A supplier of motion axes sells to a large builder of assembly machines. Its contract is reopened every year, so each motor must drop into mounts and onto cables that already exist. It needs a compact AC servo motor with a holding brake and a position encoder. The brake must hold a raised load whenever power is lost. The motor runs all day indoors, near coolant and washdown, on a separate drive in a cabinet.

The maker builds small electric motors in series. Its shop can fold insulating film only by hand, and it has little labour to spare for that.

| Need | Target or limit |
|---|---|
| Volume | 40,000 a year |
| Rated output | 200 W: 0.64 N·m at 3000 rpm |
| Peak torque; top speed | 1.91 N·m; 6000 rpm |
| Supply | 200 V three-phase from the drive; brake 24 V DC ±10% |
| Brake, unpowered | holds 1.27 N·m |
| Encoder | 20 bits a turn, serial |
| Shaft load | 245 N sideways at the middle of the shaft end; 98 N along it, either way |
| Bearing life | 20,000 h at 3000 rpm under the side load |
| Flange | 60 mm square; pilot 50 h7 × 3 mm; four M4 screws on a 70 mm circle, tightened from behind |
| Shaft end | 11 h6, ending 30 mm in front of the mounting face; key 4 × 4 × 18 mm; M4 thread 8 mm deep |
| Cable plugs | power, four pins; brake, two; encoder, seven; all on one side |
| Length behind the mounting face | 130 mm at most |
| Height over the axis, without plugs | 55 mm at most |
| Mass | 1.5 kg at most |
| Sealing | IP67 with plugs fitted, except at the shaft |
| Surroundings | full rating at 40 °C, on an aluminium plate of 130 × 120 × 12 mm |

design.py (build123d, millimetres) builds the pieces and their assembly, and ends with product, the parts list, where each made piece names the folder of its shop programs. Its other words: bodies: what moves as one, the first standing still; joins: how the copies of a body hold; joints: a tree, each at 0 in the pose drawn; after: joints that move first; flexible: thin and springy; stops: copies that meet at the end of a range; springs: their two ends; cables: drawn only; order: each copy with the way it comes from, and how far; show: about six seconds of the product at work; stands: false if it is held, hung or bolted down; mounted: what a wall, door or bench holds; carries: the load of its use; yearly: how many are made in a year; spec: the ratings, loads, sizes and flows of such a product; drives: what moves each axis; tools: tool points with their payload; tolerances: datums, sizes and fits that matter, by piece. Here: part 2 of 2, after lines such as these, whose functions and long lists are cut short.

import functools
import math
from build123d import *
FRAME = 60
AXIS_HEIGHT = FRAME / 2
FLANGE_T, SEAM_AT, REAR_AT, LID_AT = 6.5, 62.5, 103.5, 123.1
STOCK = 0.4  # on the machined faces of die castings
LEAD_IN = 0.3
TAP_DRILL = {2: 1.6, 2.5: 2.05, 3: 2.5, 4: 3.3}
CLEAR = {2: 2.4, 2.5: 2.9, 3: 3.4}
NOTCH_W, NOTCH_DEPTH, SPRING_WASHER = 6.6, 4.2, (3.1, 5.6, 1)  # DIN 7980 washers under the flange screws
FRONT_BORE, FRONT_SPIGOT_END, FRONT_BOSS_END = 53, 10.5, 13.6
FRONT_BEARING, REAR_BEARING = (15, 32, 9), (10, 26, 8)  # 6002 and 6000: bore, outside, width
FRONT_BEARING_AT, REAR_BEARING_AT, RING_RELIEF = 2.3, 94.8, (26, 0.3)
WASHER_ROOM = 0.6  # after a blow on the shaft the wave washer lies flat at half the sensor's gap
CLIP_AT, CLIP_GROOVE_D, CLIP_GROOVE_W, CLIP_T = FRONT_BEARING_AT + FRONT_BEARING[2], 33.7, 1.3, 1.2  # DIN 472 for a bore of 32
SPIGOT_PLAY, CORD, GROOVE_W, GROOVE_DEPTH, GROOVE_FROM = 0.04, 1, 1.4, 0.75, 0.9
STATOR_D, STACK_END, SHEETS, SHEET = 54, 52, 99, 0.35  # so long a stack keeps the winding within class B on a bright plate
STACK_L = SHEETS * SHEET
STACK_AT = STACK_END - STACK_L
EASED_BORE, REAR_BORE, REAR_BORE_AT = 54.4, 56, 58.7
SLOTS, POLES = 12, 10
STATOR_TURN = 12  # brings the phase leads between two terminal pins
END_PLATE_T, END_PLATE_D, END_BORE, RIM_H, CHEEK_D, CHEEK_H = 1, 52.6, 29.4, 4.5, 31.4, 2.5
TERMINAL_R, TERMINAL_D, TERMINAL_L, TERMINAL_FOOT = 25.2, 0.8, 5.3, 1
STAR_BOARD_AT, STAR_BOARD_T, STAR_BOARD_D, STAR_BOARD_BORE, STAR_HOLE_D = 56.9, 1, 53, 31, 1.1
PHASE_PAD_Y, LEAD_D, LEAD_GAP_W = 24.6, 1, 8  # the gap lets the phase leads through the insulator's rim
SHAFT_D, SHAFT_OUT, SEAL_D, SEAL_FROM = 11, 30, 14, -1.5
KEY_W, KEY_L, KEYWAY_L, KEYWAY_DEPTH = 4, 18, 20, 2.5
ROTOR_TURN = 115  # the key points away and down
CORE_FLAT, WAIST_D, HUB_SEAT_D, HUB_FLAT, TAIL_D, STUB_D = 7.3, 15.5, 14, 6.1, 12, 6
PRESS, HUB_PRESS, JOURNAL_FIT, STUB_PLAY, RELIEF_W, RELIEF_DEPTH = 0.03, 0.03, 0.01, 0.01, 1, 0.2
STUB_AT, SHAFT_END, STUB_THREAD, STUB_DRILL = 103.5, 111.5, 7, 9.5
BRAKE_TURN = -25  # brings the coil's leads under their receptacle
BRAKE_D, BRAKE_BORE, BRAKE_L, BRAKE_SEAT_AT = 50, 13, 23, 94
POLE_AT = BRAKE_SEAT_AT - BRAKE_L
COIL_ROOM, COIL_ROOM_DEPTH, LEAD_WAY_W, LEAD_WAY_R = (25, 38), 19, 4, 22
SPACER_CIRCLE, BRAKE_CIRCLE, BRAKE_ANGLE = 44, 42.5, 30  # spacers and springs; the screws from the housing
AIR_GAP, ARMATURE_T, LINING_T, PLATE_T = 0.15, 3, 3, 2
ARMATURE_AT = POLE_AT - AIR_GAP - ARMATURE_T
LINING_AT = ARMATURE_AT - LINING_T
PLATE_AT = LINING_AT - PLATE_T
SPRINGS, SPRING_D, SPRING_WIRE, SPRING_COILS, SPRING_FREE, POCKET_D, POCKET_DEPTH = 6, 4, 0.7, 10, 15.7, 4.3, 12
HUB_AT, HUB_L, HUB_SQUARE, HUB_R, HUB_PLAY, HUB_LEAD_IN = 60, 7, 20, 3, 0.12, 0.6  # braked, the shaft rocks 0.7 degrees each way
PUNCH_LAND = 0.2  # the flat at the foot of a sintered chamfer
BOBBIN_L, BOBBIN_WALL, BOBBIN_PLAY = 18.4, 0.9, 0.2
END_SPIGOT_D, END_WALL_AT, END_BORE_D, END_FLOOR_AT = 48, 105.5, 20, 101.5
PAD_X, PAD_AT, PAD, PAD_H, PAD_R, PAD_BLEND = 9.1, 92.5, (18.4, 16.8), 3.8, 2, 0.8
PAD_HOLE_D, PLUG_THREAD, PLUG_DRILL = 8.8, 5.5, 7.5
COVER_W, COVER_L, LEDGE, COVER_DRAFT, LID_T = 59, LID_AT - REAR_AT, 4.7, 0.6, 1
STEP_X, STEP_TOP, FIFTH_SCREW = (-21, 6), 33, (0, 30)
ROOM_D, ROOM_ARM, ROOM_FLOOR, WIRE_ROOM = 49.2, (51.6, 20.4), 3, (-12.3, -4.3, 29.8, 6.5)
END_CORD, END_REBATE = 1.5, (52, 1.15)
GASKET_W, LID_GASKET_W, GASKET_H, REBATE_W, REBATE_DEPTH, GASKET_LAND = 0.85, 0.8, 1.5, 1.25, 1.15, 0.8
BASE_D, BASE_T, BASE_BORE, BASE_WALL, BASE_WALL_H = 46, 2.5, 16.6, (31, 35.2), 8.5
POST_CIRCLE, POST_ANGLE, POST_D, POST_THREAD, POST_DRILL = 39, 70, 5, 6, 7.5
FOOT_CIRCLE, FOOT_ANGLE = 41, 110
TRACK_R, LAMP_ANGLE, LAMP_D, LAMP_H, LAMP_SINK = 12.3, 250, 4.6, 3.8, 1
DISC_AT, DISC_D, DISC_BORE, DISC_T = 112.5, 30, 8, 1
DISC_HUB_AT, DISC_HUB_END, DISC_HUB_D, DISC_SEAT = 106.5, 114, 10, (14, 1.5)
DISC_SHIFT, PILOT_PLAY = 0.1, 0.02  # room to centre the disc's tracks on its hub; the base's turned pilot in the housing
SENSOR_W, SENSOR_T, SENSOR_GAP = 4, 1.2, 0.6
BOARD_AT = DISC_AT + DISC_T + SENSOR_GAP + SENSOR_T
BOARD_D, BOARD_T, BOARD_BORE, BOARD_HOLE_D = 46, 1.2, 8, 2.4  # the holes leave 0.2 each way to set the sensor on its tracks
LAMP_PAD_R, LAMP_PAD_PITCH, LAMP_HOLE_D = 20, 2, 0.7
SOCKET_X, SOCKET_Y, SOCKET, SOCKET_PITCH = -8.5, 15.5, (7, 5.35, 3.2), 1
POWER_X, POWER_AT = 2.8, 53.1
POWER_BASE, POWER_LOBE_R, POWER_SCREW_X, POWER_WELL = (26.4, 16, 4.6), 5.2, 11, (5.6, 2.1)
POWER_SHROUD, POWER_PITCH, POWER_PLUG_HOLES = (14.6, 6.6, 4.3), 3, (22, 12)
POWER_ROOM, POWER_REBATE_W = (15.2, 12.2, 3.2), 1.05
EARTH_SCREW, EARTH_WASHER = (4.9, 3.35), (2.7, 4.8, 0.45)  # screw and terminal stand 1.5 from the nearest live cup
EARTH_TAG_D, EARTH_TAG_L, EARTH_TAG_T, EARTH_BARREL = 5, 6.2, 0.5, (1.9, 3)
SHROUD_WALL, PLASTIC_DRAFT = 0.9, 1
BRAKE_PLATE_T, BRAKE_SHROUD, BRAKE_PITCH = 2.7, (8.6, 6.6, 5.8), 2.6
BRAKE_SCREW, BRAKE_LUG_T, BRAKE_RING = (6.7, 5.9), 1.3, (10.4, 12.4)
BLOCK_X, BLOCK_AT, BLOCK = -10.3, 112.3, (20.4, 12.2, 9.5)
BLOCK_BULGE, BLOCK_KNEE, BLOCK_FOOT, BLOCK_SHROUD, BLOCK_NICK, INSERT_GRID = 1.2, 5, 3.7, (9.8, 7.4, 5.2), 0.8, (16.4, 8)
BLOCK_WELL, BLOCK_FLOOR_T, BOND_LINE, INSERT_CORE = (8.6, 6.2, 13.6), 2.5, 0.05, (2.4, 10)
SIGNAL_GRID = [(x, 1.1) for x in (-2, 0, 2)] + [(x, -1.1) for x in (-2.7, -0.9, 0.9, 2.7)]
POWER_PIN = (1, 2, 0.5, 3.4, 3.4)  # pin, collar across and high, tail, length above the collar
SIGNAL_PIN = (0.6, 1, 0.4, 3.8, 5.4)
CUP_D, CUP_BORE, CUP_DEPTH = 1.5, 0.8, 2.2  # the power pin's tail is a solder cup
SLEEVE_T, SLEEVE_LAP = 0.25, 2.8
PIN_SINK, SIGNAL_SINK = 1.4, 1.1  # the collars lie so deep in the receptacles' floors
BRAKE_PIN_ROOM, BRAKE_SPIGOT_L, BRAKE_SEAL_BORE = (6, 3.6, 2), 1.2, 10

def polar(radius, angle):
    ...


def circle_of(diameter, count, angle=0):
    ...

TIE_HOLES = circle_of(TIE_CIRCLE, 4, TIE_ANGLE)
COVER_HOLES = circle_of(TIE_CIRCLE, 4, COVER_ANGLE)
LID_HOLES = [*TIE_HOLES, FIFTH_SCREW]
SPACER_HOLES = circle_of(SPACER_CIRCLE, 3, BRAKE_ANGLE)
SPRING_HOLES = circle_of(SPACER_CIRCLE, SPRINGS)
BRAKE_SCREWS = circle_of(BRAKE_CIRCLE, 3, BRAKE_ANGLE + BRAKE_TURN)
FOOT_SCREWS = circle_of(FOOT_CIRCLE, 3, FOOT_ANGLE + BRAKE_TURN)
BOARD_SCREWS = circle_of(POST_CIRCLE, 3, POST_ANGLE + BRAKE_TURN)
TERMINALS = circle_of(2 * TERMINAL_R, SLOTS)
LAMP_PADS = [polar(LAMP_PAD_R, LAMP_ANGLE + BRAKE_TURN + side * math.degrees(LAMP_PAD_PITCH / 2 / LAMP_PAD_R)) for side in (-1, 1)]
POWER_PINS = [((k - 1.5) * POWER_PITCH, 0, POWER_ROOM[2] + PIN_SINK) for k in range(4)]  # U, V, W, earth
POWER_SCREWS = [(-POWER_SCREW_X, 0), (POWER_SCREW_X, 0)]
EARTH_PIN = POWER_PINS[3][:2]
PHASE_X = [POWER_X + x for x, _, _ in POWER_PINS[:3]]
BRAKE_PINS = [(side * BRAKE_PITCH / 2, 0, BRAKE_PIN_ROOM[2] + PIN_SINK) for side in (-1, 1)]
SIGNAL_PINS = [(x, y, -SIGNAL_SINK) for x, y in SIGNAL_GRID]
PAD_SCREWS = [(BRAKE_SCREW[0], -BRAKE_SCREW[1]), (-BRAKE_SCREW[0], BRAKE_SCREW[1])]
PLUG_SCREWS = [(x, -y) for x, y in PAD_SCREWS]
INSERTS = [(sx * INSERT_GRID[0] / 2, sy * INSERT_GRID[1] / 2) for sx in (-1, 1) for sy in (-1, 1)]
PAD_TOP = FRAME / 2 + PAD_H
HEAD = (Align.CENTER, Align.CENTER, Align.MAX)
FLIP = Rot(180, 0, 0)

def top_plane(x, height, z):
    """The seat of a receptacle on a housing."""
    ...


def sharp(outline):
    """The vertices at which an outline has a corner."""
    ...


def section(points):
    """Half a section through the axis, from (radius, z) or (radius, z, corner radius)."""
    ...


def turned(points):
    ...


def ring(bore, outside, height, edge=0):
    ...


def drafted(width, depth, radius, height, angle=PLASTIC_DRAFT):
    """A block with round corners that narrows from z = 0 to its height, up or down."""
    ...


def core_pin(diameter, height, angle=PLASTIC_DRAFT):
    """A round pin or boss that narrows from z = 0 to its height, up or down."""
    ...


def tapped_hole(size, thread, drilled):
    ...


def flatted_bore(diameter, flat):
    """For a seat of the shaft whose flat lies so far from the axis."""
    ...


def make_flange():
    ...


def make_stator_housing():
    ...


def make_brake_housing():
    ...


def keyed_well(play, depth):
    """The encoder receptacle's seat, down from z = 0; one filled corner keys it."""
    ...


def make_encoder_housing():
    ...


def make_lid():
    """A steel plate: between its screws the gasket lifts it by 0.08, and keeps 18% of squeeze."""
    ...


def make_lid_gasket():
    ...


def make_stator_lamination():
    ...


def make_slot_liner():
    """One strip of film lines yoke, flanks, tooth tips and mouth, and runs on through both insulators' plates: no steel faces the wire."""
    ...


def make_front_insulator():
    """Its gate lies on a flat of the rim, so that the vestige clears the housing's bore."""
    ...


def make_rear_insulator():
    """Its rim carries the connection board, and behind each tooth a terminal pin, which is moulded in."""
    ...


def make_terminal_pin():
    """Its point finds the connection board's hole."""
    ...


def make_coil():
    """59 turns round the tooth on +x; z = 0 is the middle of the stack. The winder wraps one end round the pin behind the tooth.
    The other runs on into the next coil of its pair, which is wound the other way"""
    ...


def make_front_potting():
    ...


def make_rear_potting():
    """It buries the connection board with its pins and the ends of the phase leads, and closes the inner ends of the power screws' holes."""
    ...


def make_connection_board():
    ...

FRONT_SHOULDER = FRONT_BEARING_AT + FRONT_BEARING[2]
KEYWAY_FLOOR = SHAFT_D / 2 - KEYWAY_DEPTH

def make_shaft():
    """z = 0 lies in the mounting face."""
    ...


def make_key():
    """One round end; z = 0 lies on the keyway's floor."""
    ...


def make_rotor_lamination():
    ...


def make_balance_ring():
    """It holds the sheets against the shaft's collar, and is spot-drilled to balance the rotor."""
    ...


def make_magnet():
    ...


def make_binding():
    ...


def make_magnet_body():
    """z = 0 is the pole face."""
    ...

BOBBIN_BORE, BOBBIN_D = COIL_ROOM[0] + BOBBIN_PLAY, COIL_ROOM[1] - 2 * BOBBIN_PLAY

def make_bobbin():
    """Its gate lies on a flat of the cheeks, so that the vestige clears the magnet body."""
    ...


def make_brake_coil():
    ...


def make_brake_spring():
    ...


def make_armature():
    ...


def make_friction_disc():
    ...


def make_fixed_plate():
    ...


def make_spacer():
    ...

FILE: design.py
def hub_outline():
    with BuildSketch() as outline:
        RectangleRounded(HUB_SQUARE, HUB_SQUARE, HUB_R)
        add(flatted_bore(HUB_SEAT_D, HUB_FLAT), mode=Mode.SUBTRACT)
    return outline.sketch


def make_brake_hub():
    """The rear end leads into the friction disc, the bore's front end onto the shaft."""
    square, radius = HUB_SQUARE - 2 * PUNCH_LAND, HUB_R - PUNCH_LAND
    with BuildPart() as hub:
        extrude(hub_outline(), HUB_L - HUB_LEAD_IN)
        with Locations((0, 0, HUB_L - HUB_LEAD_IN)):
            add(drafted(square, square, radius, HUB_LEAD_IN, 45))
        extrude(flatted_bore(HUB_SEAT_D, HUB_FLAT), HUB_L, mode=Mode.SUBTRACT)
        add(core_pin(HUB_SEAT_D + 2 * (PUNCH_LAND + LEAD_IN), LEAD_IN, 45), mode=Mode.SUBTRACT)
    return hub.part


# ---------------------------------------------------------------- encoder

POST_H, BASE_PILOT = BOARD_AT - END_WALL_AT, (END_BORE_D - PILOT_PLAY, 1.5)
BASE_UNDERSIDE = [(BASE_PILOT[0] / 2 - LEAD_IN, -BASE_PILOT[1]), (BASE_PILOT[0] / 2, LEAD_IN - BASE_PILOT[1]), (BASE_PILOT[0] / 2, 0), (BASE_D / 2 + 1, 0)]


def encoder_base_casting():
    """z = 0 lies on the brake housing: a floor with a pilot, a wall round the disc, three posts, and the lamp's seat."""
    with BuildPart() as base:
        with BuildSketch(Plane.XY.offset(-STOCK)) as floor:
            Circle(BASE_D / 2)
            with PolarLocations(BRAKE_CIRCLE / 2 + 4, 3, BRAKE_ANGLE):
                SlotCenterToCenter(8, 6.2, mode=Mode.SUBTRACT)
            fillet(sharp(floor), 1)
        extrude(amount=BASE_T + STOCK)
        with Locations((0, 0, -STOCK)):
            add(core_pin(BASE_PILOT[0] + 2 * STOCK, STOCK - BASE_PILOT[1], 4))
        revolve(section([(BASE_WALL[0] / 2, BASE_T), (BASE_WALL[1] / 2, BASE_T), (BASE_WALL[1] / 2 - 0.25, BASE_WALL_H), (BASE_WALL[0] / 2 + 0.45, BASE_WALL_H)]), Axis.Z)
        with Locations([(x, y, BASE_T) for x, y in circle_of(POST_CIRCLE, 3, POST_ANGLE)]):
            add(core_pin(POST_D + 0.6, POST_H + STOCK - BASE_T, 2.3))
        with Locations((0, 0, BASE_T)):
            add(core_pin(BASE_BORE - 0.5, -BASE_T - BASE_PILOT[1], 5), mode=Mode.SUBTRACT)
        with Locations(Rot(0, 0, LAMP_ANGLE)):
            with Locations((TRACK_R, 0, BASE_T)):
                add(core_pin(LAMP_D + 0.4, -LAMP_SINK, 8), mode=Mode.SUBTRACT)
            with Locations((sum(BASE_WALL) / 4, 0, BASE_WALL_H)):
                add(drafted(6, 5, 1, BASE_T - BASE_WALL_H, 4), mode=Mode.SUBTRACT)
    return base.part


def make_encoder_base():
    with BuildPart() as base:
        add(encoder_base_casting())
        revolve(section([(0, -BASE_PILOT[1]), *BASE_UNDERSIDE, (BASE_D / 2 + 1, POST_H), (0, POST_H)]), Axis.Z, mode=Mode.INTERSECT)
        Hole(BASE_BORE / 2)
        with Locations([(x, y, POST_H) for x, y in circle_of(POST_CIRCLE, 3, POST_ANGLE)]):
            tapped_hole(2, POST_THREAD, POST_DRILL)
        with Locations(circle_of(FOOT_CIRCLE, 3, FOOT_ANGLE)):
            Hole(CLEAR[2] / 2)
    return base.part


# Outside from the nose to the front end; z = 0 is the disc's seat
DISC_HUB = [(DISC_BORE / 2 - DISC_SHIFT - 0.2, DISC_HUB_END - DISC_AT), (DISC_BORE / 2 - DISC_SHIFT, DISC_HUB_END - DISC_AT - 0.2), (DISC_BORE / 2 - DISC_SHIFT, 0), (DISC_SEAT[0] / 2, 0),
            (DISC_SEAT[0] / 2, -DISC_SEAT[1]), (DISC_HUB_D / 2, -DISC_SEAT[1]), (DISC_HUB_D / 2, DISC_HUB_AT - DISC_AT)]


def make_disc_hub():
    with BuildPart() as hub:
        revolve(section([*DISC_HUB, (STUB_D / 2 + LEAD_IN, DISC_HUB_AT - DISC_AT), (STUB_D / 2, DISC_HUB_AT - DISC_AT + LEAD_IN), (STUB_D / 2, SHAFT_END - DISC_AT),
                         (CLEAR[3] / 2, SHAFT_END - DISC_AT), (CLEAR[3] / 2, DISC_HUB_END - DISC_AT)]), Axis.Z)
    return hub.part


def make_code_disc():
    return ring(DISC_BORE, DISC_D, DISC_T)


def make_lamp():
    return turned([(0, 0), (LAMP_D / 2, 0), (LAMP_D / 2, LAMP_H, 1.6), (0, LAMP_H)])


def make_sensor():
    with BuildPart() as sensor:
        Box(SENSOR_W, SENSOR_W, SENSOR_T, align=HEAD)
    return sensor.part


def make_encoder_board():
    with BuildPart() as board:
        add(ring(BOARD_BORE, BOARD_D, BOARD_T))
        with Locations(BOARD_SCREWS):
            Hole(BOARD_HOLE_D / 2)
        with Locations(LAMP_PADS):
            Hole(LAMP_HOLE_D / 2)
    return board.part


def plug_nose(grip=0):
    """The keyed end of the harness plug; y = 0 is the socket's mouth."""
    with BuildPart() as nose:
        with Locations((0, 0, 0.5)):
            Box(SOCKET[0] - 1.2 + grip, 3, SOCKET[2] - 1.2, align=(Align.CENTER, Align.MAX, Align.MIN))
        with Locations((1.5, 0, SOCKET[2] - 0.7)):
            Box(0.8, 3, 0.3, align=(Align.CENTER, Align.MAX, Align.MIN))
    return nose.part


def make_harness_socket():
    with BuildPart() as socket:
        Box(*SOCKET, align=(Align.CENTER, Align.MAX, Align.MIN))
        add(plug_nose(), mode=Mode.SUBTRACT)
    return socket.part


def make_harness_plug():
    with BuildPart() as plug:
        add(plug_nose(0.04))
        with Locations((0, 0, 0.2)):
            Box(SOCKET[0], 2, SOCKET[2] - 0.3, align=(Align.CENTER, Align.MIN, Align.MIN))
    return plug.part


# ---------------------------------------------------------------- receptacles


def shroud(size, floor=0, corner=0.8):
    """The wall round the pins; one filled corner keys the plug."""
    width, depth, height = size
    with BuildPart() as wall:
        add(drafted(width, depth, corner, height, 0.6))
        with BuildSketch(Plane.XY.offset(height)) as mouth:
            Rectangle(width - 2 * SHROUD_WALL, depth - 2 * SHROUD_WALL)
            chamfer(mouth.vertices().sort_by_distance((-width, depth, 0))[0], 1)
        extrude(amount=floor - height, taper=0.6, mode=Mode.SUBTRACT)
    return wall.part


def power_seat(grow):
    with BuildSketch() as outline:
        RectangleRounded(POWER_ROOM[0] + 2 * grow, POWER_ROOM[1] + 2 * grow, 1.5 + grow)
    return outline.sketch


def make_power_receptacle():
    length, width, height = POWER_BASE
    with BuildPart() as body:
        with BuildSketch() as outline:
            Rectangle(length, width)
            with Locations(POWER_SCREWS):
                Circle(POWER_LOBE_R)
            fillet(sharp(outline), 1.3)
        extrude(amount=height, taper=PLASTIC_DRAFT)
        fillet(body.edges().group_by(Axis.Z)[-1], 0.3)
        # Groove for the plug's gasket
        with BuildSketch(Plane.XY.offset(height)):
            RectangleRounded(POWER_SHROUD[0] + 0.02, POWER_SHROUD[1] + 2.6, 0.8)
            Rectangle(POWER_SHROUD[0] + 1, POWER_SHROUD[1], mode=Mode.SUBTRACT)
        extrude(amount=-0.55, mode=Mode.SUBTRACT)
        with Locations((0, 0, height)):
            add(shroud(POWER_SHROUD, 1))
            with Locations(POWER_SCREWS):
                CounterBoreHole(CLEAR[2.5] / 2, POWER_WELL[0] / 2, POWER_WELL[1])
            with GridLocations(*POWER_PLUG_HOLES, 2, 2):  # for the plug's thread-forming M2 screws
                CounterBoreHole(TAP_DRILL[2] / 2, 1.15, 0.5)
        # Room for the leads and the earth screw, and the gasket's rebate
        add(drafted(POWER_ROOM[0], POWER_ROOM[1], 1.5, POWER_ROOM[2]), mode=Mode.SUBTRACT)
        extrude(power_seat(POWER_REBATE_W), REBATE_DEPTH, mode=Mode.SUBTRACT)
        with Locations(POWER_PINS):
            add(power_pin_room(), mode=Mode.SUBTRACT)
    return body.part


def make_power_gasket():
    with BuildPart() as gasket:
        with BuildSketch():
            add(power_seat(0.1 + GASKET_W))
            add(power_seat(0.1), mode=Mode.SUBTRACT)
        extrude(amount=GASKET_H)
    return gasket.part


def make_brake_receptacle():
    with BuildPart() as body:
        with BuildSketch():
            RectangleRounded(*PAD, PAD_R)
        extrude(amount=BRAKE_PLATE_T)
        # Two corners step down for the screws' heads
        with BuildSketch(Plane.XY.offset(BRAKE_LUG_T)), PolarLocations(0, 2), Locations((PAD_SCREWS[0][0] + 1.7, PAD_SCREWS[0][1] - 1.7)):
            RectangleRounded(8, 8, 2.3)
        extrude(amount=BRAKE_PLATE_T, mode=Mode.SUBTRACT)
        with Locations((0, 0, BRAKE_PLATE_T - 0.7)):
            add(ring(*BRAKE_RING, 1), mode=Mode.SUBTRACT)
        with Locations((0, 0, BRAKE_PLATE_T)):
            add(shroud(BRAKE_SHROUD, 1.6))
        # Spigot, O-ring groove and the pins' room
        Cylinder(PAD_HOLE_D / 2 - 0.1, BRAKE_SPIGOT_L, align=HEAD)
        add(ring(BRAKE_SEAL_BORE + CORD - GROOVE_W, BRAKE_SEAL_BORE + CORD + GROOVE_W, GROOVE_DEPTH), mode=Mode.SUBTRACT)
        with Locations((0, 0, -BRAKE_SPIGOT_L)):
            add(drafted(*BRAKE_PIN_ROOM[:2], 1.4, BRAKE_SPIGOT_L + BRAKE_PIN_ROOM[2]), mode=Mode.SUBTRACT)
        with Locations(PAD_SCREWS):
            Hole(CLEAR[2] / 2)
        with Locations(PLUG_SCREWS):  # the plug's M2 screws pass through into the pad
            Hole(2.2 / 2)
        with Locations(BRAKE_PINS):
            add(power_pin_room(), mode=Mode.SUBTRACT)
    return body.part


def make_encoder_receptacle():
    """z = 0 stands on the housing's block, which takes the plug's screws and its gasket; the floor is bonded into the block's well."""
    width, depth, height = BLOCK_SHROUD
    with BuildPart() as body:
        add(shroud(BLOCK_SHROUD, corner=0.3))
        with Locations((-width / 2, depth / 2, height)):  # a nick marks the keyed corner
            Box(2 * BLOCK_NICK, 2 * BLOCK_NICK, BLOCK_NICK, align=HEAD, mode=Mode.SUBTRACT)
        add(keyed_well(BOND_LINE, BLOCK_FLOOR_T))
        with Locations(SIGNAL_PINS):
            add(make_signal_pin(), mode=Mode.SUBTRACT)
    return body.part


def pin_profile(d, collar_d, collar_h, tail, length):
    """z = 0 is the top of the collar, which anchors the pin in its receptacle."""
    return [(0, -collar_h - tail), (d / 2, -collar_h - tail), (d / 2, -collar_h), (collar_d / 2, -collar_h), (collar_d / 2, 0), (d / 2, 0), (d / 2, length - d / 2), (d / 4, length), (0, length)]


CUP_MOUTH = -sum(POWER_PIN[2:4])
POWER_PIN_OUTSIDE = [(CUP_D / 2, CUP_MOUTH), (CUP_D / 2, -POWER_PIN[2]), *pin_profile(*POWER_PIN)[3:]]
POWER_PIN_CUP = [(0, CUP_MOUTH + CUP_DEPTH), (CUP_BORE / 2, CUP_MOUTH + CUP_DEPTH), (CUP_BORE / 2, CUP_MOUTH)]


def power_pin_room():
    return turned([(0, CUP_MOUTH), *POWER_PIN_OUTSIDE])


def make_power_pin():
    return turned([*POWER_PIN_CUP, *POWER_PIN_OUTSIDE])


def make_signal_pin():
    return turned(pin_profile(*SIGNAL_PIN))


# ---------------------------------------------------------------- standard parts

CAP_HEADS = {3: (5.5, 3, 2.5)}
PAN_HEADS = {2: (4, 1.6), 2.5: (5, 2.1), 2.9: (5.5, 2.4), 3: (5.6, 2.4)}
LOCK_WASHER_T = 0.5
RING_GAP = {FRONT_BEARING: 20.4, REAR_BEARING: 15.1}


def make_cap_screw(d, length):
    across, high, key = CAP_HEADS[d]
    with BuildPart() as screw:
        revolve(section([(0, -length), (0.38 * d, -length), (d / 2, 0.12 * d - length), (d / 2, 0), (across / 2, 0), (across / 2, high - 0.3), (across / 2 - 0.25, high), (0, high)]), Axis.Z)
        with BuildSketch(Plane.XY.offset(high)):
            RegularPolygon(key / 2, 6, major_radius=False)
        extrude(amount=-0.55 * high, mode=Mode.SUBTRACT)
    return screw.part


def make_button_screw(length):
    """M3."""
    with BuildPart() as screw:
        revolve(section([(0, -length), (1.14, -length), (1.5, 0.36 - length), (1.5, 0), (2.85, 0), (2.85, 0.25), (2.6, 0.66), (1.15, 1.65), (0, 1.65)]), Axis.Z)
        with BuildSketch(Plane.XY.offset(1.65)):
            RegularPolygon(1, 6, major_radius=False)
        extrude(amount=-1.1, mode=Mode.SUBTRACT)
    return screw.part


def make_pan_screw(d, length, point=0.12):
    across, high = PAN_HEADS[d]
    with BuildPart() as screw:
        revolve(section([(0, -length), (max(0.5 - point, 0.1) * d, -length), (d / 2, point * d - length), (d / 2, 0), (across / 2, 0), (across / 2, high, 0.55 * high), (0, high)]), Axis.Z)
        with BuildSketch(Plane.XY.offset(high)):
            Rectangle(0.5 * across, 0.14 * across)
            Rectangle(0.14 * across, 0.5 * across)
        extrude(amount=-0.55 * high, mode=Mode.SUBTRACT)
    return screw.part


def make_insert():
    with BuildPart() as insert:
        Cylinder(3 / 2, 3, align=HEAD)
        Hole(2 / 2)
    return insert.part


def make_inner_ring(bearing):
    return ring(bearing[0], RING_GAP[bearing], bearing[2], 0.2)


def make_outer_ring(bearing):
    return ring(RING_GAP[bearing] + 0.2, bearing[1], bearing[2], 0.3)


def make_o_ring(bore, cord):
    with BuildPart() as seal:
        Torus((bore + cord) / 2, cord / 2)
    return seal.part


def make_wave_washer():
    """Three waves; pressed from a free height of 1.5 into their room, they give 30 N."""
    thick = 0.3
    rise = WASHER_ROOM + 0.2 - thick  # drawn 0.1 into each of its seats
    with BuildPart() as washer:
        for k in range(13):
            with BuildSketch(Plane.XZ.rotated((0, 0, 10 * k))), Locations((11.6, rise * (1 - math.cos(math.radians(30 * k))) / 2)):
                Rectangle(2.2, thick, align=(Align.CENTER, Align.MIN))
        wave = loft()
        with Locations(Rot(0, 0, 120), Rot(0, 0, 240)):
            add(wave)
    return washer.part


def make_circlip():
    with BuildPart() as clip:
        with BuildSketch():
            Circle(CLIP_GROOVE_D / 2)
            with Locations((0, 0.6)):
                Circle(14.25, mode=Mode.SUBTRACT)
            with PolarLocations(13.9, 2, 71, 76):
                Circle(2.4)
                Circle(1.25, mode=Mode.SUBTRACT)
            Rectangle(5, CLIP_GROOVE_D, align=(Align.CENTER, Align.MIN), mode=Mode.SUBTRACT)
        extrude(amount=CLIP_T)
    return clip.part


def make_lock_washer():
    return ring(2.1, 4.4, LOCK_WASHER_T)


def make_spring_washer():
    """A split ring, pressed flat."""
    with BuildPart() as washer:
        add(ring(*SPRING_WASHER))
        Box(SPRING_WASHER[1], 0.3, SPRING_WASHER[2], align=(Align.MIN, Align.CENTER, Align.MIN), mode=Mode.SUBTRACT)
    return washer.part


def make_earth_washer():
    return ring(*EARTH_WASHER)


def make_earth_tag():
    """A ring terminal, crimped on the earth lead; its barrel points along -x."""
    across, length = EARTH_BARREL
    with BuildPart() as tag:
        with BuildSketch():
            Circle(EARTH_TAG_D / 2)
            Rectangle(EARTH_TAG_L, 0.7 * across, align=(Align.MAX, Align.CENTER))
            Circle(2.7 / 2, mode=Mode.SUBTRACT)
        extrude(amount=EARTH_TAG_T)
        with BuildSketch(Plane.YZ.offset(-EARTH_TAG_L)), Locations((0, across / 2 + 0.05)):
            Circle(across / 2)
            Circle(CUP_BORE / 2, mode=Mode.SUBTRACT)
        extrude(amount=length)
    return tag.part


def make_pin_sleeve():
    """z = 0 is the cup's mouth. It covers the cup up to the receptacle, and laps the lead's insulation."""
    cup, wire, top = CUP_D / 2 + 0.01, LEAD_D / 2 + 0.01, -CUP_MOUTH - PIN_SINK
    return turned([(wire, -SLEEVE_LAP), (wire + SLEEVE_T, -SLEEVE_LAP), (wire + SLEEVE_T, -0.7), (cup + SLEEVE_T, -0.1), (cup + SLEEVE_T, top), (cup, top), (cup, 0), (wire, -0.6)])


# ---------------------------------------------------------------- assembly

MOTOR = Plane(origin=(0, 0, AXIS_HEIGHT), x_dir=(0, -1, 0), z_dir=(-1, 0, 0)).location


def at(station, turn=0, spot=(0, 0)):
    return MOTOR * Rot(0, 0, turn) * Pos(*spot, station)


def on_top(x, height, station):
    return MOTOR * top_plane(x, height, station).location


POWER = on_top(POWER_X, FRAME / 2, POWER_AT)
BRAKE_PLUG = on_top(PAD_X, PAD_TOP, PAD_AT)
ENCODER_PLUG = on_top(BLOCK_X, STEP_TOP + BLOCK[2], BLOCK_AT)
BOBBIN_AT = POLE_AT + COIL_ROOM_DEPTH - BOBBIN_L
LAMP_AT = END_WALL_AT + BASE_T - LAMP_SINK
SOCKET_PLACE = at(BOARD_AT + BOARD_T, 0, (SOCKET_X, SOCKET_Y))

if __name__ == "__main__":
    stator_sheet, rotor_sheet, coil, magnet = make_stator_lamination(), make_rotor_lamination(), make_coil(), make_magnet()
    spring, spacer, power_pin, signal_pin, insert = make_brake_spring(), make_spacer(), make_power_pin(), make_signal_pin(), make_insert()
    flange_screw, long_screw, brake_screw = make_cap_screw(3, 10), make_cap_screw(3, 50), make_cap_screw(3, 16)
    cover_screw, lid_screw, power_screw, small_screw, pad_screw = make_pan_screw(3, 10), make_pan_screw(2.9, 9.5, 0.8), make_pan_screw(2.5, 6), make_pan_screw(2, 6), make_pan_screw(2, 5)
    liner, terminal, sleeve, spring_washer, plate_screw = make_slot_liner(), make_terminal_pin(), make_pin_sleeve(), make_spring_washer(), make_button_screw(14)
    assembly = Compound(children=[
        at(0) * make_flange(),  # Flange-1
        at(FLANGE_T) * make_stator_housing(),  # Stator housing-1
        at(SEAM_AT) * make_brake_housing(),  # Brake housing-1
        at(REAR_AT) * make_encoder_housing(),  # Encoder housing-1
        at(LID_AT) * make_lid(),  # Lid-1
        at(LID_AT - REBATE_DEPTH) * make_lid_gasket(),  # Lid gasket-1
        at(FLANGE_T + GROOVE_FROM + GROOVE_W / 2) * make_o_ring(FRONT_BORE - 2 * GROOVE_DEPTH, CORD),  # Flange O-ring-1
        at(SEAM_AT - GROOVE_FROM - GROOVE_W / 2) * make_o_ring(REAR_BORE - 2 * GROOVE_DEPTH, CORD),  # Housing O-ring-1
        at(REAR_AT + END_REBATE[1] / 2) * make_o_ring(END_SPIGOT_D, END_CORD),  # Encoder O-ring-1
        *[at(NOTCH_DEPTH, 0, p) * FLIP * spring_washer for p in TIE_HOLES],  # Spring washer
        *[at(NOTCH_DEPTH - SPRING_WASHER[2], 0, p) * FLIP * flange_screw for p in TIE_HOLES],  # Flange screw
        *[at(REAR_AT, 0, p) * long_screw for p in TIE_HOLES],  # Long screw
        *[at(REAR_AT + LEDGE, 0, p) * cover_screw for p in COVER_HOLES],  # Cover screw
        *[at(LID_AT + LID_T, 0, p) * lid_screw for p in LID_HOLES],  # Lid screw
        *[at(STACK_AT + k * SHEET, STATOR_TURN) * stator_sheet for k in range(SHEETS)],  # Stator lamination
        at(STACK_AT, STATOR_TURN) * FLIP * make_front_insulator(),  # Front insulator-1
        at(STACK_END, STATOR_TURN) * make_rear_insulator(),  # Rear insulator-1
        *[at(STACK_AT - END_PLATE_T, STATOR_TURN + k * 360 / SLOTS) * liner for k in range(SLOTS)],  # Slot liner
        *[at(STACK_END + TERMINAL_FOOT, STATOR_TURN, p) * terminal for p in TERMINALS],  # Terminal pin
        *[at(STACK_AT + STACK_L / 2, STATOR_TURN + k * 360 / SLOTS) * coil for k in range(SLOTS)],  # Coil
        at(STACK_AT, STATOR_TURN) * FLIP * make_front_potting(),  # Front potting-1
        at(STACK_END, STATOR_TURN) * make_rear_potting(),  # Rear potting-1
        at(STAR_BOARD_AT, STATOR_TURN) * make_connection_board(),  # Connection board-1
        at(0, ROTOR_TURN) * make_shaft(),  # Shaft-1
        at(0, ROTOR_TURN) * top_plane(0, KEYWAY_FLOOR, KEYWAY_L - SHAFT_OUT - KEY_W / 2).location * make_key(),  # Key-1
        *[at(STACK_AT + k * SHEET, ROTOR_TURN) * rotor_sheet for k in range(SHEETS)],  # Rotor lamination
        *[at(STACK_AT, ROTOR_TURN + k * 360 / POLES) * magnet for k in range(POLES)],  # Magnet
        at(STACK_END) * make_balance_ring(),  # Balance ring-1
        at(STACK_AT) * make_binding(),  # Binding-1
        at(FRONT_BEARING_AT) * make_inner_ring(FRONT_BEARING),  # Front bearing inner ring-1
        at(FRONT_BEARING_AT) * make_outer_ring(FRONT_BEARING),  # Front bearing outer ring-1
        at(REAR_BEARING_AT) * make_inner_ring(REAR_BEARING),  # Rear bearing inner ring-1
        at(REAR_BEARING_AT) * make_outer_ring(REAR_BEARING),  # Rear bearing outer ring-1
        at(REAR_BEARING_AT + REAR_BEARING[2] - 0.1) * make_wave_washer(),  # Wave washer-1
        at(CLIP_AT) * make_circlip(),  # Circlip-1
        at(POLE_AT, BRAKE_TURN) * make_magnet_body(),  # Magnet body-1
        at(BOBBIN_AT) * make_bobbin(),  # Bobbin-1
        at(BOBBIN_AT) * make_brake_coil(),  # Brake coil-1
        *[at(POLE_AT - AIR_GAP, BRAKE_TURN, p) * spring for p in SPRING_HOLES],  # Brake spring
        at(ARMATURE_AT, BRAKE_TURN) * make_armature(),  # Armature-1
        at(LINING_AT, ROTOR_TURN) * make_friction_disc(),  # Friction disc-1
        at(PLATE_AT, BRAKE_TURN) * make_fixed_plate(),  # Fixed plate-1
        *[at(LINING_AT, BRAKE_TURN, p) * spacer for p in SPACER_HOLES],  # Spacer
        *[at(PLATE_AT, BRAKE_TURN, p) * FLIP * plate_screw for p in SPACER_HOLES],  # Plate screw
        *[at(END_WALL_AT, 0, p) * brake_screw for p in BRAKE_SCREWS],  # Brake screw
        at(HUB_AT, ROTOR_TURN) * make_brake_hub(),  # Brake hub-1
        at(END_WALL_AT, BRAKE_TURN) * make_encoder_base(),  # Encoder base-1
        *[at(END_WALL_AT + BASE_T, 0, p) * small_screw for p in FOOT_SCREWS],  # Small screw
        *[at(BOARD_AT + BOARD_T, 0, p) * small_screw for p in BOARD_SCREWS],  # Small screw
        at(LAMP_AT, LAMP_ANGLE + BRAKE_TURN, (TRACK_R, 0)) * make_lamp(),  # Lamp-1
        at(DISC_AT) * make_disc_hub(),  # Disc hub-1
        at(DISC_AT) * make_code_disc(),  # Code disc-1
        at(DISC_HUB_END) * make_cap_screw(3, 8),  # Disc screw-1
        at(BOARD_AT) * make_encoder_board(),  # Encoder board-1
        at(BOARD_AT, LAMP_ANGLE + BRAKE_TURN, (TRACK_R, 0)) * make_sensor(),  # Sensor-1
        SOCKET_PLACE * make_harness_socket(),  # Harness socket-1
        SOCKET_PLACE * make_harness_plug(),  # Harness plug-1
        POWER * make_power_receptacle(),  # Power receptacle-1

        POWER * make_power_gasket(),  # Power gasket-1
        POWER * Pos(*EARTH_SCREW) * make_earth_tag(),  # Earth tag-1
        POWER * Pos(*EARTH_SCREW, EARTH_TAG_T) * make_earth_washer(),  # Earth washer-1
        POWER * Pos(*EARTH_SCREW, EARTH_TAG_T + EARTH_WASHER[2]) * make_pan_screw(2.5, 4),  # Earth screw-1
        *[POWER * Pos(x, y, POWER_BASE[2] - POWER_WELL[1]) * power_screw for x, y in POWER_SCREWS],  # Power screw
        *[POWER * Pos(*p) * power_pin for p in POWER_PINS],  # Power pin
        *[POWER * Pos(x, y, z + CUP_MOUTH) * sleeve for x, y, z in POWER_PINS[:3]],  # Pin sleeve
        BRAKE_PLUG * make_brake_receptacle(),  # Brake receptacle-1
        BRAKE_PLUG * Pos(0, 0, GROOVE_DEPTH / 2) * make_o_ring(BRAKE_SEAL_BORE, CORD),  # Brake O-ring-1
        *[BRAKE_PLUG * Pos(x, y, BRAKE_LUG_T) * make_lock_washer() for x, y in PAD_SCREWS],  # Lock washer
        *[BRAKE_PLUG * Pos(x, y, BRAKE_LUG_T + LOCK_WASHER_T) * pad_screw for x, y in PAD_SCREWS],  # Pad screw
        *[BRAKE_PLUG * Pos(*p) * power_pin for p in BRAKE_PINS],  # Power pin
        *[BRAKE_PLUG * Pos(x, y, z + CUP_MOUTH) * sleeve for x, y, z in BRAKE_PINS],  # Pin sleeve
        ENCODER_PLUG * make_encoder_receptacle(),  # Encoder receptacle-1
        *[ENCODER_PLUG * Pos(x, y) * insert for x, y in INSERTS],  # Insert
        *[ENCODER_PLUG * Pos(*p) * signal_pin for p in SIGNAL_PINS],  # Signal pin
    ])


# ---------------------------------------------------------------- the product


def copies(name, first, last):
    return [f"{name}-{k}" for k in range(first, last + 1)]


def made(name, material, finish, **more):
    return {name: {"folder": name.lower().replace(" ", "_"), "material": material, "finish": finish, **more}}


def put(names, way, travel):
    return {"put": [names] if isinstance(names, str) else names, "from": way, "travel": travel}


def formed(names, how):
    return [{"put": [name], "in_place": how} for name in names]


def lead(d, finish, *points):
    """A wire through (x, y, station, direction), in the motor's own coordinates."""
    return {"d": d, "finish": finish, "through": [["frame", [-z, -x, AXIS_HEIGHT + y], [-way[2], -way[0], way[1]]] for x, y, z, way in points]}


FRONT, REAR, UP, DOWN = [1, 0, 0], [-1, 0, 0], [0, 0, 1], [0, 0, -1]
KEY_SIDE = [0, -polar(1, ROTOR_TURN + 90)[0], polar(1, ROTOR_TURN + 90)[1]]
STATOR_SHEETS, ROTOR_SHEETS = copies("Stator lamination", 1, SHEETS), copies("Rotor lamination", 1, SHEETS)
COILS, MAGNETS = copies("Coil", 1, SLOTS), copies("Magnet", 1, POLES)
LINERS, TERMINAL_PINS = copies("Slot liner", 1, SLOTS), copies("Terminal pin", 1, SLOTS)
BLACK = "#26262a plastic"
FALLING, REARWARD = (0, -1, 0), (0, 0, 1)

POWER_TAIL = FRAME / 2 + POWER_PINS[0][2] + CUP_MOUTH
PHASE_LEADS = [lead(LEAD_D, colour, (x, POWER_TAIL, POWER_AT, FALLING), (x, POWER_TAIL - SLEEVE_LAP, POWER_AT, FALLING), (x, PHASE_PAD_Y, STAR_BOARD_AT, REARWARD))
               for x, colour in zip(PHASE_X, ("red plastic", "white plastic", "blue plastic"))]
# The earth lead is hooked round its pin's cup and soldered. It loops round the row of pins, which lets the receptacle be tipped aside while its terminal is screwed down.
LOOP_X, LOOP_R = POWER_PINS[0][0] + 1.4, 3.2
EARTH_WAY = [(EARTH_PIN[0], -CUP_D / 2, 1.7, (0, -1)), (EARTH_PIN[0] - 3, -LOOP_R - 0.5, 1.7, (-1, 0)), (LOOP_X, -LOOP_R, 1.6, (-1, 0.1)), (LOOP_X - LOOP_R, 0, 1.4, (0, 1)),
             (LOOP_X, EARTH_SCREW[1], 1.1, (1, 0)), (EARTH_SCREW[0] - EARTH_TAG_L, EARTH_SCREW[1], 1, (1, 0))]
EARTH_LEAD = lead(LEAD_D, "green plastic", *[(POWER_X + x, FRAME / 2 + z, POWER_AT - y, (way[0], 0, -way[1])) for x, y, z, way in EARTH_WAY])
BRAKE_TAIL = PAD_TOP + BRAKE_PINS[0][2] + CUP_MOUTH
BRAKE_LEADS = [lead(0.9, "yellow plastic", (PAD_X + pin, BRAKE_TAIL, PAD_AT, FALLING), (PAD_X + pin, BRAKE_TAIL - SLEEVE_LAP, PAD_AT, FALLING),
                    (*polar(BRAKE_D / 2 - 1, 90 + BRAKE_TURN - 1.2 * pin), BOBBIN_AT + BOBBIN_L - 1.2, (*polar(-1, 90 + BRAKE_TURN), -0.3)),
                    (*polar(BOBBIN_D / 2 - 0.3, 90 + BRAKE_TURN - 1.7 * pin), BOBBIN_AT + BOBBIN_L - 1.8, (*polar(-1, 90 + BRAKE_TURN), 0)))
               for pin, _, _ in BRAKE_PINS]
SIGNAL_TAIL = STEP_TOP + BLOCK[2] - SIGNAL_SINK - sum(SIGNAL_PIN[2:4])
HARNESS = [lead(0.6, colour, (BLOCK_X + x, SIGNAL_TAIL, BLOCK_AT - y, FALLING), (BLOCK_X + 1 + k * 0.9, WIRE_ROOM[2] + 0.5, BLOCK_AT + 0.8, (0, -1, 0.2)),
                (SOCKET_X + k * SOCKET_PITCH, BOARD_D / 2 - 2, BOARD_AT + BOARD_T + SOCKET[2] / 2, FALLING),
                (SOCKET_X + k * SOCKET_PITCH, SOCKET_Y + 2, BOARD_AT + BOARD_T + SOCKET[2] / 2, FALLING))
           for k, (x, y), colour in zip(range(-2, 3), [SIGNAL_GRID[n] for n in (3, 4, 1, 5, 6)], ("red plastic", "black plastic", "blue plastic", "purple plastic", "grey plastic"))]
LAMP_OUT = polar(1, LAMP_ANGLE + BRAKE_TURN)
LAMP_LEADS = [lead(0.5, "orange plastic", (*polar(TRACK_R + LAMP_D / 2 - 0.1, LAMP_ANGLE + BRAKE_TURN + 2.5 * side), LAMP_AT + 1.8, (*LAMP_OUT, 0)),
                   (*polar(BASE_WALL[1] / 2, LAMP_ANGLE + BRAKE_TURN + 2.8 * side), LAMP_AT + 2.6, (*LAMP_OUT, 0.6)), (*pad, BOARD_AT, REARWARD))
              for side, pad in zip((-1, 1), LAMP_PADS)]

product = {
    "name": "AC servo motor, 200 W, 3000 rpm, with holding brake and 20-bit encoder",
    "yearly": 40000,
    "pieces": {
        **made("Flange", "aluminium A380", "aluminium"),
        **made("Stator housing", "aluminium 6063-T6", "anodised aluminium"),
        **made("Brake housing", "aluminium A380", "aluminium"),
        **made("Encoder housing", "PBT-GF30 V0", BLACK),
        **made("Lid", "galvanised steel DX51D", "#26262a paint"),
        **made("Lid gasket", "rubber NBR", "black rubber"),
        **made("Stator lamination", "electrical steel M270-35A", "steel"),
        **made("Front insulator", "PBT-GF30 V0", BLACK),
        **made("Rear insulator", "PBT-GF30 V0", BLACK),
        **made("Connection board", "FR4", "green plastic"),
        **made("Shaft", "steel C45", "steel"),
        **made("Rotor lamination", "electrical steel M270-35A", "steel"),
        **made("Balance ring", "brass C360", "brass"),
        **made("Magnet body", "sintered steel", "steel"),  # soft iron without carbon
        **made("Bobbin", "PBT-GF30 V0", "white plastic"),
        **made("Brake spring", "spring steel", "steel"),
        **made("Armature", "steel DC01", "nickel"),
        **made("Friction disc", "bakelite", "#4a3b2c plastic"),  # a fibre-filled phenolic lining with a static friction of 0.4 or more
        **made("Fixed plate", "steel DC01", "nickel"),
        **made("Spacer", "cold-heading steel C10C", "nickel"),
        **made("Brake hub", "sintered steel", "steel"),  # copper steel FC-0208, which yields at 380 MPa
        **made("Encoder base", "aluminium A380", "aluminium"),
        **made("Disc hub", "aluminium 6061-T6", "aluminium"),
        **made("Encoder board", "FR4", "green plastic"),
        **made("Power receptacle", "PBT-GF30 V0", BLACK),
        **made("Power gasket", "rubber NBR", "black rubber"),
        **made("Power pin", "brass C260", "gold"),
        **made("Brake receptacle", "PBT-GF30 V0", BLACK),
        **made("Encoder receptacle", "PBT-GF30 V0", BLACK),
        **made("Signal pin", "brass C260", "gold"),
        "Coil": {"bought": "enamelled copper winding wire 0.475 mm, grade 2, class B, 59 turns needle-wound on the tooth", "material": "copper", "finish": "copper", "grams": 8.4},
        "Brake coil": {"bought": "enamelled copper winding wire 0.212 mm, 1350 turns on the bobbin: brake solenoid 24 V 8.6 W", "material": "copper", "finish": "copper", "grams": 43},
        "Slot liner": {"bought": "creased slot liner of polyester insulation film 0.2 mm, class B, 29.3 x 36.65", "material": "PET", "finish": "white plastic", "grams": 0.29},
        "Terminal pin": {"bought": "tinned terminal pin for coil formers, 0.8 x 5.3", "material": "phosphor bronze", "finish": "tin", "grams": 0.023},
        "Front potting": {"bought": "heat-conducting epoxy potting resin", "material": "epoxy resin", "finish": "#33302c plastic", "grams": 8},
        "Rear potting": {"bought": "heat-conducting epoxy potting resin", "material": "epoxy resin", "finish": "#33302c plastic", "grams": 17},
        "Magnet": {"bought": "neodymium arc magnet N42SH, R14.1 x R11.7 x 34.65, nickel-plated", "material": "neodymium", "finish": "nickel", "grams": 4.2},
        "Binding": {"bought": "resin-impregnated glass banding tape 0.1 mm", "material": "glass tape", "finish": "#d9cba0 plastic", "grams": 0.6},
        "Key": {"bought": "parallel key DIN 6885 C 4x4x18", "material": "steel C45", "finish": "steel", "grams": 2.2},
        "Front bearing inner ring": {"bought": "BEARING 6002"},  # both bearings are sealed and greased for life
        "Front bearing outer ring": {"bought": "BEARING 6002"},
        "Rear bearing inner ring": {"bought": "BEARING 6000"},
        "Rear bearing outer ring": {"bought": "BEARING 6000"},
        "Wave washer": {"bought": "wave spring washer for a 26 mm bearing, 25.4 x 21 x 0.3, free height 1.5", "material": "spring steel", "finish": "blackened steel", "grams": 0.5, "flexible": True},
        "Circlip": {"bought": "circlip DIN 472 32x1.2", "material": "spring steel", "finish": "blackened steel", "grams": 2.1, "flexible": True},
        "Code disc": {"bought": "glass code disc 30 x 8 x 1, chrome pattern of 512 lines", "material": "glass", "finish": "chrome", "grams": 1.6},
        "Lamp": {"bought": "infrared LED with collimating lens, 850 nm 20 mA", "material": "glass", "finish": "clear", "grams": 0.2},
        "Sensor": {"bought": "encoder photodiode array chip, 3.3 V, 4 x 4", "material": "glass", "finish": "black plastic", "grams": 0.1},
        "Harness socket": {"bought": "Molex Pico-Clasp socket 202396-0507, 5 pins, 105 C", "material": "PA6", "finish": "white plastic", "grams": 0.1},
        "Harness plug": {"bought": "Molex Pico-Clasp plug 501330-0500, 5 pins, 105 C", "material": "PA6", "finish": "white plastic", "grams": 0.1},
        "Flange O-ring": {"bought": "ORING 51.5x1"},
        "Housing O-ring": {"bought": "ORING 54.5x1"},
        "Encoder O-ring": {"bought": "ORING 48x1.5"},
        "Brake O-ring": {"bought": "ORING 10x1"},
        "Flange screw": {"bought": "ISO4762 M3x10", "finish": "blackened steel"},
        "Spring washer": {"bought": "spring lock washer DIN 7980 M3, 5.6 x 1", "material": "spring steel", "finish": "blackened steel", "grams": 0.11},
        "Long screw": {"bought": "ISO4762 M3x50", "finish": "blackened steel"},
        "Brake screw": {"bought": "ISO4762 M3x16", "finish": "blackened steel"},
        "Plate screw": {"bought": "ISO7380 M3x14", "finish": "blackened steel"},
        "Disc screw": {"bought": "ISO4762 M3x8"},
        "Cover screw": {"bought": "ISO7045 M3x10", "finish": "blackened steel"},
        "Lid screw": {"bought": "TAPPING 2.9x9.5", "finish": "blackened steel"},
        "Power screw": {"bought": "ISO7045 M2.5x6", "finish": "zinc steel"},
        "Earth screw": {"bought": "ISO7045 M2.5x4", "finish": "zinc steel"},
        "Earth washer": {"bought": "serrated lock washer M2.5, 4.8 x 0.45", "material": "spring steel", "finish": "zinc steel", "grams": 0.04},
        "Earth tag": {"bought": "crimp ring terminal M2.5 for 0.2 to 0.5 mm2, tinned", "material": "copper", "finish": "tin", "grams": 0.13},
        "Pin sleeve": {"bought": "adhesive-lined heat-shrink sleeve 2.4/0.8, 600 V, 125 C", "material": "polyolefin", "finish": "black plastic", "grams": 0.01},
        "Small screw": {"bought": "ISO7045 M2x6", "finish": "zinc steel"},
        "Pad screw": {"bought": "ISO7045 M2x5", "finish": "zinc steel"},
        "Lock washer": {"bought": "captive lock washer M2, 4.4 x 0.5", "material": "steel", "finish": "zinc steel", "grams": 0.04},
        "Insert": {"bought": "INSERT M2x3"},
    },
    "bodies": {
        "frame": ["Stator housing-1"],
        # The friction disc turns with its hub, but floats along it by half the brake's gap
        "rotor": ["Shaft-1", "Key-1", *ROTOR_SHEETS, *MAGNETS, "Binding-1", "Balance ring-1", "Front bearing inner ring-1", "Rear bearing inner ring-1",
                  "Brake hub-1", "Friction disc-1", "Disc hub-1", "Code disc-1", "Disc screw-1"],
        "armature": ["Armature-1"],
    },
    "joins": [
        *[[a, b, "glue"] for stack in (STATOR_SHEETS, ROTOR_SHEETS) for a, b in zip(stack, stack[1:])],  # bonding varnish
        *[[sheet, "Stator housing-1", "press"] for sheet in STATOR_SHEETS],  # shrunk in
        *[[sheet, "Shaft-1", "press"] for sheet in ROTOR_SHEETS[round(RELIEF_W / SHEET):]],  # the first sheets lie over the grinding relief
        *[[magnet, ROTOR_SHEETS[SHEETS // 2], "magnet"] for magnet in MAGNETS],  # each is bonded to all the sheets, between two ribs, and magnetised afterwards
        *[["Binding-1", magnet, "glue"] for magnet in MAGNETS],
        *[["Rear insulator-1", pin, "overmould"] for pin in TERMINAL_PINS],
        *[[pin, piece, "solder"] for pin, coil in zip(TERMINAL_PINS, COILS) for piece in (coil, "Connection board-1")],
        *[[end, piece, "glue"] for end, plate in (("Front potting-1", "Front insulator-1"), ("Rear potting-1", "Rear insulator-1")) for piece in (plate, "Stator housing-1", *COILS)],
        ["Rear potting-1", "Connection board-1", "glue"],
        ["Key-1", "Shaft-1", "press"], ["Balance ring-1", "Shaft-1", "press"], ["Brake hub-1", "Shaft-1", "press"],
        ["Circlip-1", "Flange-1", "snap"],  # closed with pliers, it springs into its groove
        ["Front bearing inner ring-1", "Shaft-1", "press"], ["Rear bearing inner ring-1", "Shaft-1", "press"],
        ["Bobbin-1", "Magnet body-1", "glue"], ["Brake coil-1", "Bobbin-1", "linked"],
        ["Code disc-1", "Disc hub-1", "glue"], ["Lamp-1", "Encoder base-1", "glue"],
        ["Sensor-1", "Encoder board-1", "solder"], ["Harness socket-1", "Encoder board-1", "solder"], ["Harness plug-1", "Harness socket-1", "press"],
        *[["Power receptacle-1", pin, "overmould"] for pin in copies("Power pin", 1, 4)],
        *[[f"Pin sleeve-{k}", f"Power pin-{pin}", "glue"] for k, pin in enumerate((1, 2, 3, 5, 6), 1)],  # shrunk on; the lining melts and seals the joint
        *[["Brake receptacle-1", pin, "overmould"] for pin in copies("Power pin", 5, 6)],
        *[["Encoder receptacle-1", pin, "overmould"] for pin in copies("Signal pin", 1, len(SIGNAL_PINS))],
        *[[insert, "Encoder housing-1", "press"] for insert in copies("Insert", 1, len(INSERTS))],  # knurled and set hot
        ["Encoder receptacle-1", "Encoder housing-1", "glue"],  # epoxy in the keyed well; the plug pushes it onto its shoulder, and seals outside this seam
        # The screws of housings, brake and encoder carry thread-locking adhesive, and the power screws a sealant
    ],
    "joints": [
        {"name": "shaft", "type": "hinge", "on": "frame", "moves": "rotor", "at": [-FRONT_SHOULDER, 0, AXIS_HEIGHT], "axis": FRONT, "after": {"brake": AIR_GAP}},
        {"name": "brake", "type": "slide", "on": "frame", "moves": "armature", "at": [-ARMATURE_AT, 0, AXIS_HEIGHT], "axis": REAR, "range": [0, AIR_GAP]},
    ],
    "stops": [{"joint": "brake", "at": 0, "between": ["Armature-1", "Friction disc-1"]}, {"joint": "brake", "at": AIR_GAP, "between": ["Armature-1", "Magnet body-1"]}],
    # Six springs press with 145 N on two faces at 17.25 mm: 2.0 N m at a friction of 0.4, and the rated 1.27 N m down to 0.26.
    # At 21.6 V and 120 C the coil pulls 230 N across the widest new gap of 0.19, and frees the brake until the lining has worn to a gap of 0.27.
    "springs": [{"copy": f"Brake spring-{k + 1}", "from": ["armature", list(at(POLE_AT - AIR_GAP, BRAKE_TURN, p).position)],
                 "to": ["frame", list(at(POLE_AT + POCKET_DEPTH, BRAKE_TURN, p).position)]} for k, p in enumerate(SPRING_HOLES)],
    # Four coils of 59 turns a phase give 0.45 N m/A when warm: 0.64 N m at 1.5 A, 1.91 N m at 6.5 A crest, and 167 V between the phases at 6000 rpm.
    "drives": [{"joint": "shaft", "by": ["Coil-1", "Magnet-1"], "rated": 0.64, "peak": 1.91, "speed": 36000, "brake": True}],
    "tools": [{"on": "Shaft-1", "at": [SHAFT_OUT / 2, 0, AXIS_HEIGHT], "payload_kg": 25}],  # the rated side load of 245 N
    # Supply rails, all from the drive's cabinet, which also holds their fuses and the stop circuit:
    #   U, V, W: the drive's inverter, 200 V, 1.5 A rated, 6.5 A crest: power pins 1 to 3, phase leads, connection board, terminal pins, six pairs of coils in star.
    #   Earth: power pin 4, earth lead, crimped ring terminal, serrated washer and a screw of its own on a bare seat of the stator housing.
    #   Brake: 24 V DC, 0.36 A, through the brake relay, which the stop button drops: both brake pins, brake leads, brake coil.
    #   Encoder: 5 V, 0.1 A at most, with 0 V, the RS-485 pair and the shield: five signal pins, harness, encoder board; the board feeds the lamp by its two leads.
    # Brake leads and harness are some 15 mm longer than drawn; the slack lies in the cored ring behind the brake and in the encoder's room
    "cables": [*PHASE_LEADS, EARTH_LEAD, *BRAKE_LEADS, *HARNESS, *LAMP_LEADS],
    "order": [
        # The pins stand in the mould, and each receptacle is moulded round them, as is the rear insulator
        # The leads are soldered into the cups first; then the sleeves are slid up over the joints and shrunk.
        {"group": "power receptacle", "steps": [{"put": copies("Power pin", 1, 4)}, put("Power receptacle-1", UP, 12), put(copies("Pin sleeve", 1, 3), DOWN, 8), put("Power gasket-1", DOWN, 5)]},
        {"group": "brake receptacle", "steps": [{"put": copies("Power pin", 5, 6)}, put("Brake receptacle-1", UP, 12), put(copies("Pin sleeve", 4, 5), DOWN, 8), put("Brake O-ring-1", DOWN, 6)]},
        {"group": "encoder receptacle", "steps": [{"put": copies("Signal pin", 1, len(SIGNAL_PINS))}, put("Encoder receptacle-1", UP, 20)]},
        {"group": "rear insulator", "steps": [{"put": TERMINAL_PINS}, put("Rear insulator-1", FRONT, 12)]},
        {"group": "stator", "steps": [
            {"put": [STATOR_SHEETS[0]]},
            *[put(sheet, REAR, 5) for sheet in STATOR_SHEETS[1:]],
            put("Front insulator-1", FRONT, 15),
            put("@rear insulator", REAR, 15),
            put(LINERS, REAR, 46),
            *formed(COILS, "wound"),
            put("Connection board-1", REAR, 10)]},
        {"group": "frame", "steps": [
            {"put": ["Stator housing-1"]},
            put("@stator", REAR, 56),
            put("Earth tag-1", UP, 5),
            put("Earth washer-1", UP, 5),
            put("Earth screw-1", UP, 8),
            put("@power receptacle", UP, 10),  # its leads are drawn through the board's holes, and soldered and trimmed from the open rear
            put(copies("Power screw", 1, 2), UP, 12),
            *formed(["Front potting-1", "Rear potting-1"], "poured")]},
        {"group": "core", "steps": [{"put": [ROTOR_SHEETS[0]]}, *[put(sheet, REAR, 5) for sheet in ROTOR_SHEETS[1:]]]},
        {"group": "coil", "steps": [{"put": ["Bobbin-1"]}, *formed(["Brake coil-1"], "wound")]},
        {"group": "brake", "steps": [
            {"put": ["Magnet body-1"]},
            put("@coil", FRONT, 20),
            put(copies("Brake spring", 1, SPRINGS), FRONT, 15),
            put(copies("Spacer", 1, 3), FRONT, 10),
            put("Armature-1", FRONT, 10),
            put("Friction disc-1", FRONT, 10),
            put("Fixed plate-1", FRONT, 10),
            put(copies("Plate screw", 1, 3), FRONT, 20)]},  # a mandrel centres the disc until the springs clamp it
        {"group": "rotor", "steps": [
            {"put": ["Shaft-1"]},  # it stands on its collar in the press's anvil
            put("@core", REAR, 101),
            put(MAGNETS, REAR, 101),  # laid in from the side
            *formed(["Binding-1"], "wound"),
            put("Balance ring-1", REAR, 65),
            put("Brake hub-1", REAR, 55),
            put("@brake", REAR, 55),  # in the open, without current or force: it is turned until the disc slips over the hub
            put(["Rear bearing inner ring-1", "Rear bearing outer ring-1"], REAR, 20)]},  # pressed on by its inner ring; it keeps the brake on the shaft
        {"group": "rear bracket", "steps": [{"put": ["Brake housing-1"]}, put("Wave washer-1", FRONT, 50), put("Housing O-ring-1", FRONT, 10)]},
        {"group": "encoder housing", "steps": [{"put": ["Encoder housing-1"]}, put(copies("Insert", 1, len(INSERTS)), UP, 10), put("@encoder receptacle", UP, 15)]},
        # The hub turns on a spindle under a camera, and the disc is shifted until its tracks run true within 0.003; then the adhesive is cured.
        {"group": "disc", "steps": [{"put": ["Disc hub-1"]}, put("Code disc-1", REAR, 5)]},
        {"group": "board", "steps": [{"put": ["Encoder board-1"]}, put("Sensor-1", FRONT, 5), put("Harness socket-1", REAR, 5)]},
        {"put": ["Flange-1"]},
        put(["Front bearing inner ring-1", "Front bearing outer ring-1"], REAR, 15),
        put("Circlip-1", REAR, 8),
        put("Flange O-ring-1", REAR, 10),
        put("@frame", REAR, 20),
        put(copies("Spring washer", 1, 4), FRONT, 8),  # they come captive on their screws
        put(copies("Flange screw", 1, 4), FRONT, 15),
        put("@rotor", REAR, 101),  # guided through the stator by both ends of the shaft, and pressed home against a sleeve that backs the inner ring through the flange's throat
        put("@rear bracket", REAR, 60),  # the leads go through the pad first; it slides over brake and bearing, on two guide studs in the brake's holes
        put(copies("Brake screw", 1, 3), REAR, 20),
        put(copies("Long screw", 1, 4), REAR, 55),
        put("@brake receptacle", UP, 10),
        put(copies("Lock washer", 1, 2), UP, 8),  # they come captive on their screws
        put(copies("Pad screw", 1, 2), UP, 12),
        put("Encoder base-1", REAR, 15),
        put(copies("Small screw", 1, 3), REAR, 15),
        put("Lamp-1", REAR, 15),
        put("@disc", REAR, 15),  # with the rotor held by current, the hub is turned until its pole tracks meet the magnets; the screw then clamps it
        put("Disc screw-1", REAR, 15),
        put("@board", REAR, 10),  # shifted until sine and cosine are equal and in quadrature; then screwed down and fixed with adhesive
        put(copies("Small screw", 4, 6), REAR, 10),  # one turn against a master encoder stores the remaining error and the zero angle in the board's memory
        put("Encoder O-ring-1", REAR, 20),
        put("@encoder housing", REAR, 25),
        put(copies("Cover screw", 1, 4), REAR, 30),
        {"put": ["Harness plug-1"], "path": [[0, 0, 3.5], [-12, 0, 0]]},
        put("Lid gasket-1", REAR, 5),
        put("Lid-1", REAR, 8),
        put(copies("Lid screw", 1, len(LID_HOLES)), REAR, 15),
        put("Key-1", KEY_SIDE, 8),
    ],
    "show": [
        {"move": {"brake": AIR_GAP}, "seconds": 0.4},
        {"move": {"shaft": 1080}, "seconds": 2.2},
        {"move": {"shaft": 900}, "seconds": 0.7},
        {"move": {"shaft": 720}, "seconds": 0.7},
        {"move": {"shaft": 0}, "seconds": 1.6},
        {"move": {"brake": 0}, "seconds": 0.4},
    ],
    "carries": [{"on": ["Shaft-1"], "newtons": 245}, {"on": ["Shaft-1"], "newtons": 98, "way": REAR}],
    "tolerances": {"Brake hub": {"features": [{"at": [0, -HUB_SEAT_D / 2, HUB_L / 2], "size": "H7"}]}},
    "stands": False,
    "mounted": ["Flange-1"],
    "spec": {
        "size": [156.5, 60, None], "grams": 1470, "volts": 200, "watts": 200,
        "ip": 67,  # with the plugs fitted, and not at the shaft
        "mates": [["Flange-1", "PCD 70"], ["Shaft-1", "M4"]],
        "loads": [{"joint": "shaft", "newton_metres": 1.91}],
        "work": [{"drive": "brake", "by": "motor", "out": "brake", "travel": AIR_GAP, "rated": 230}],  # the armature is drawn by the brake coil, an electromagnet
    },
}
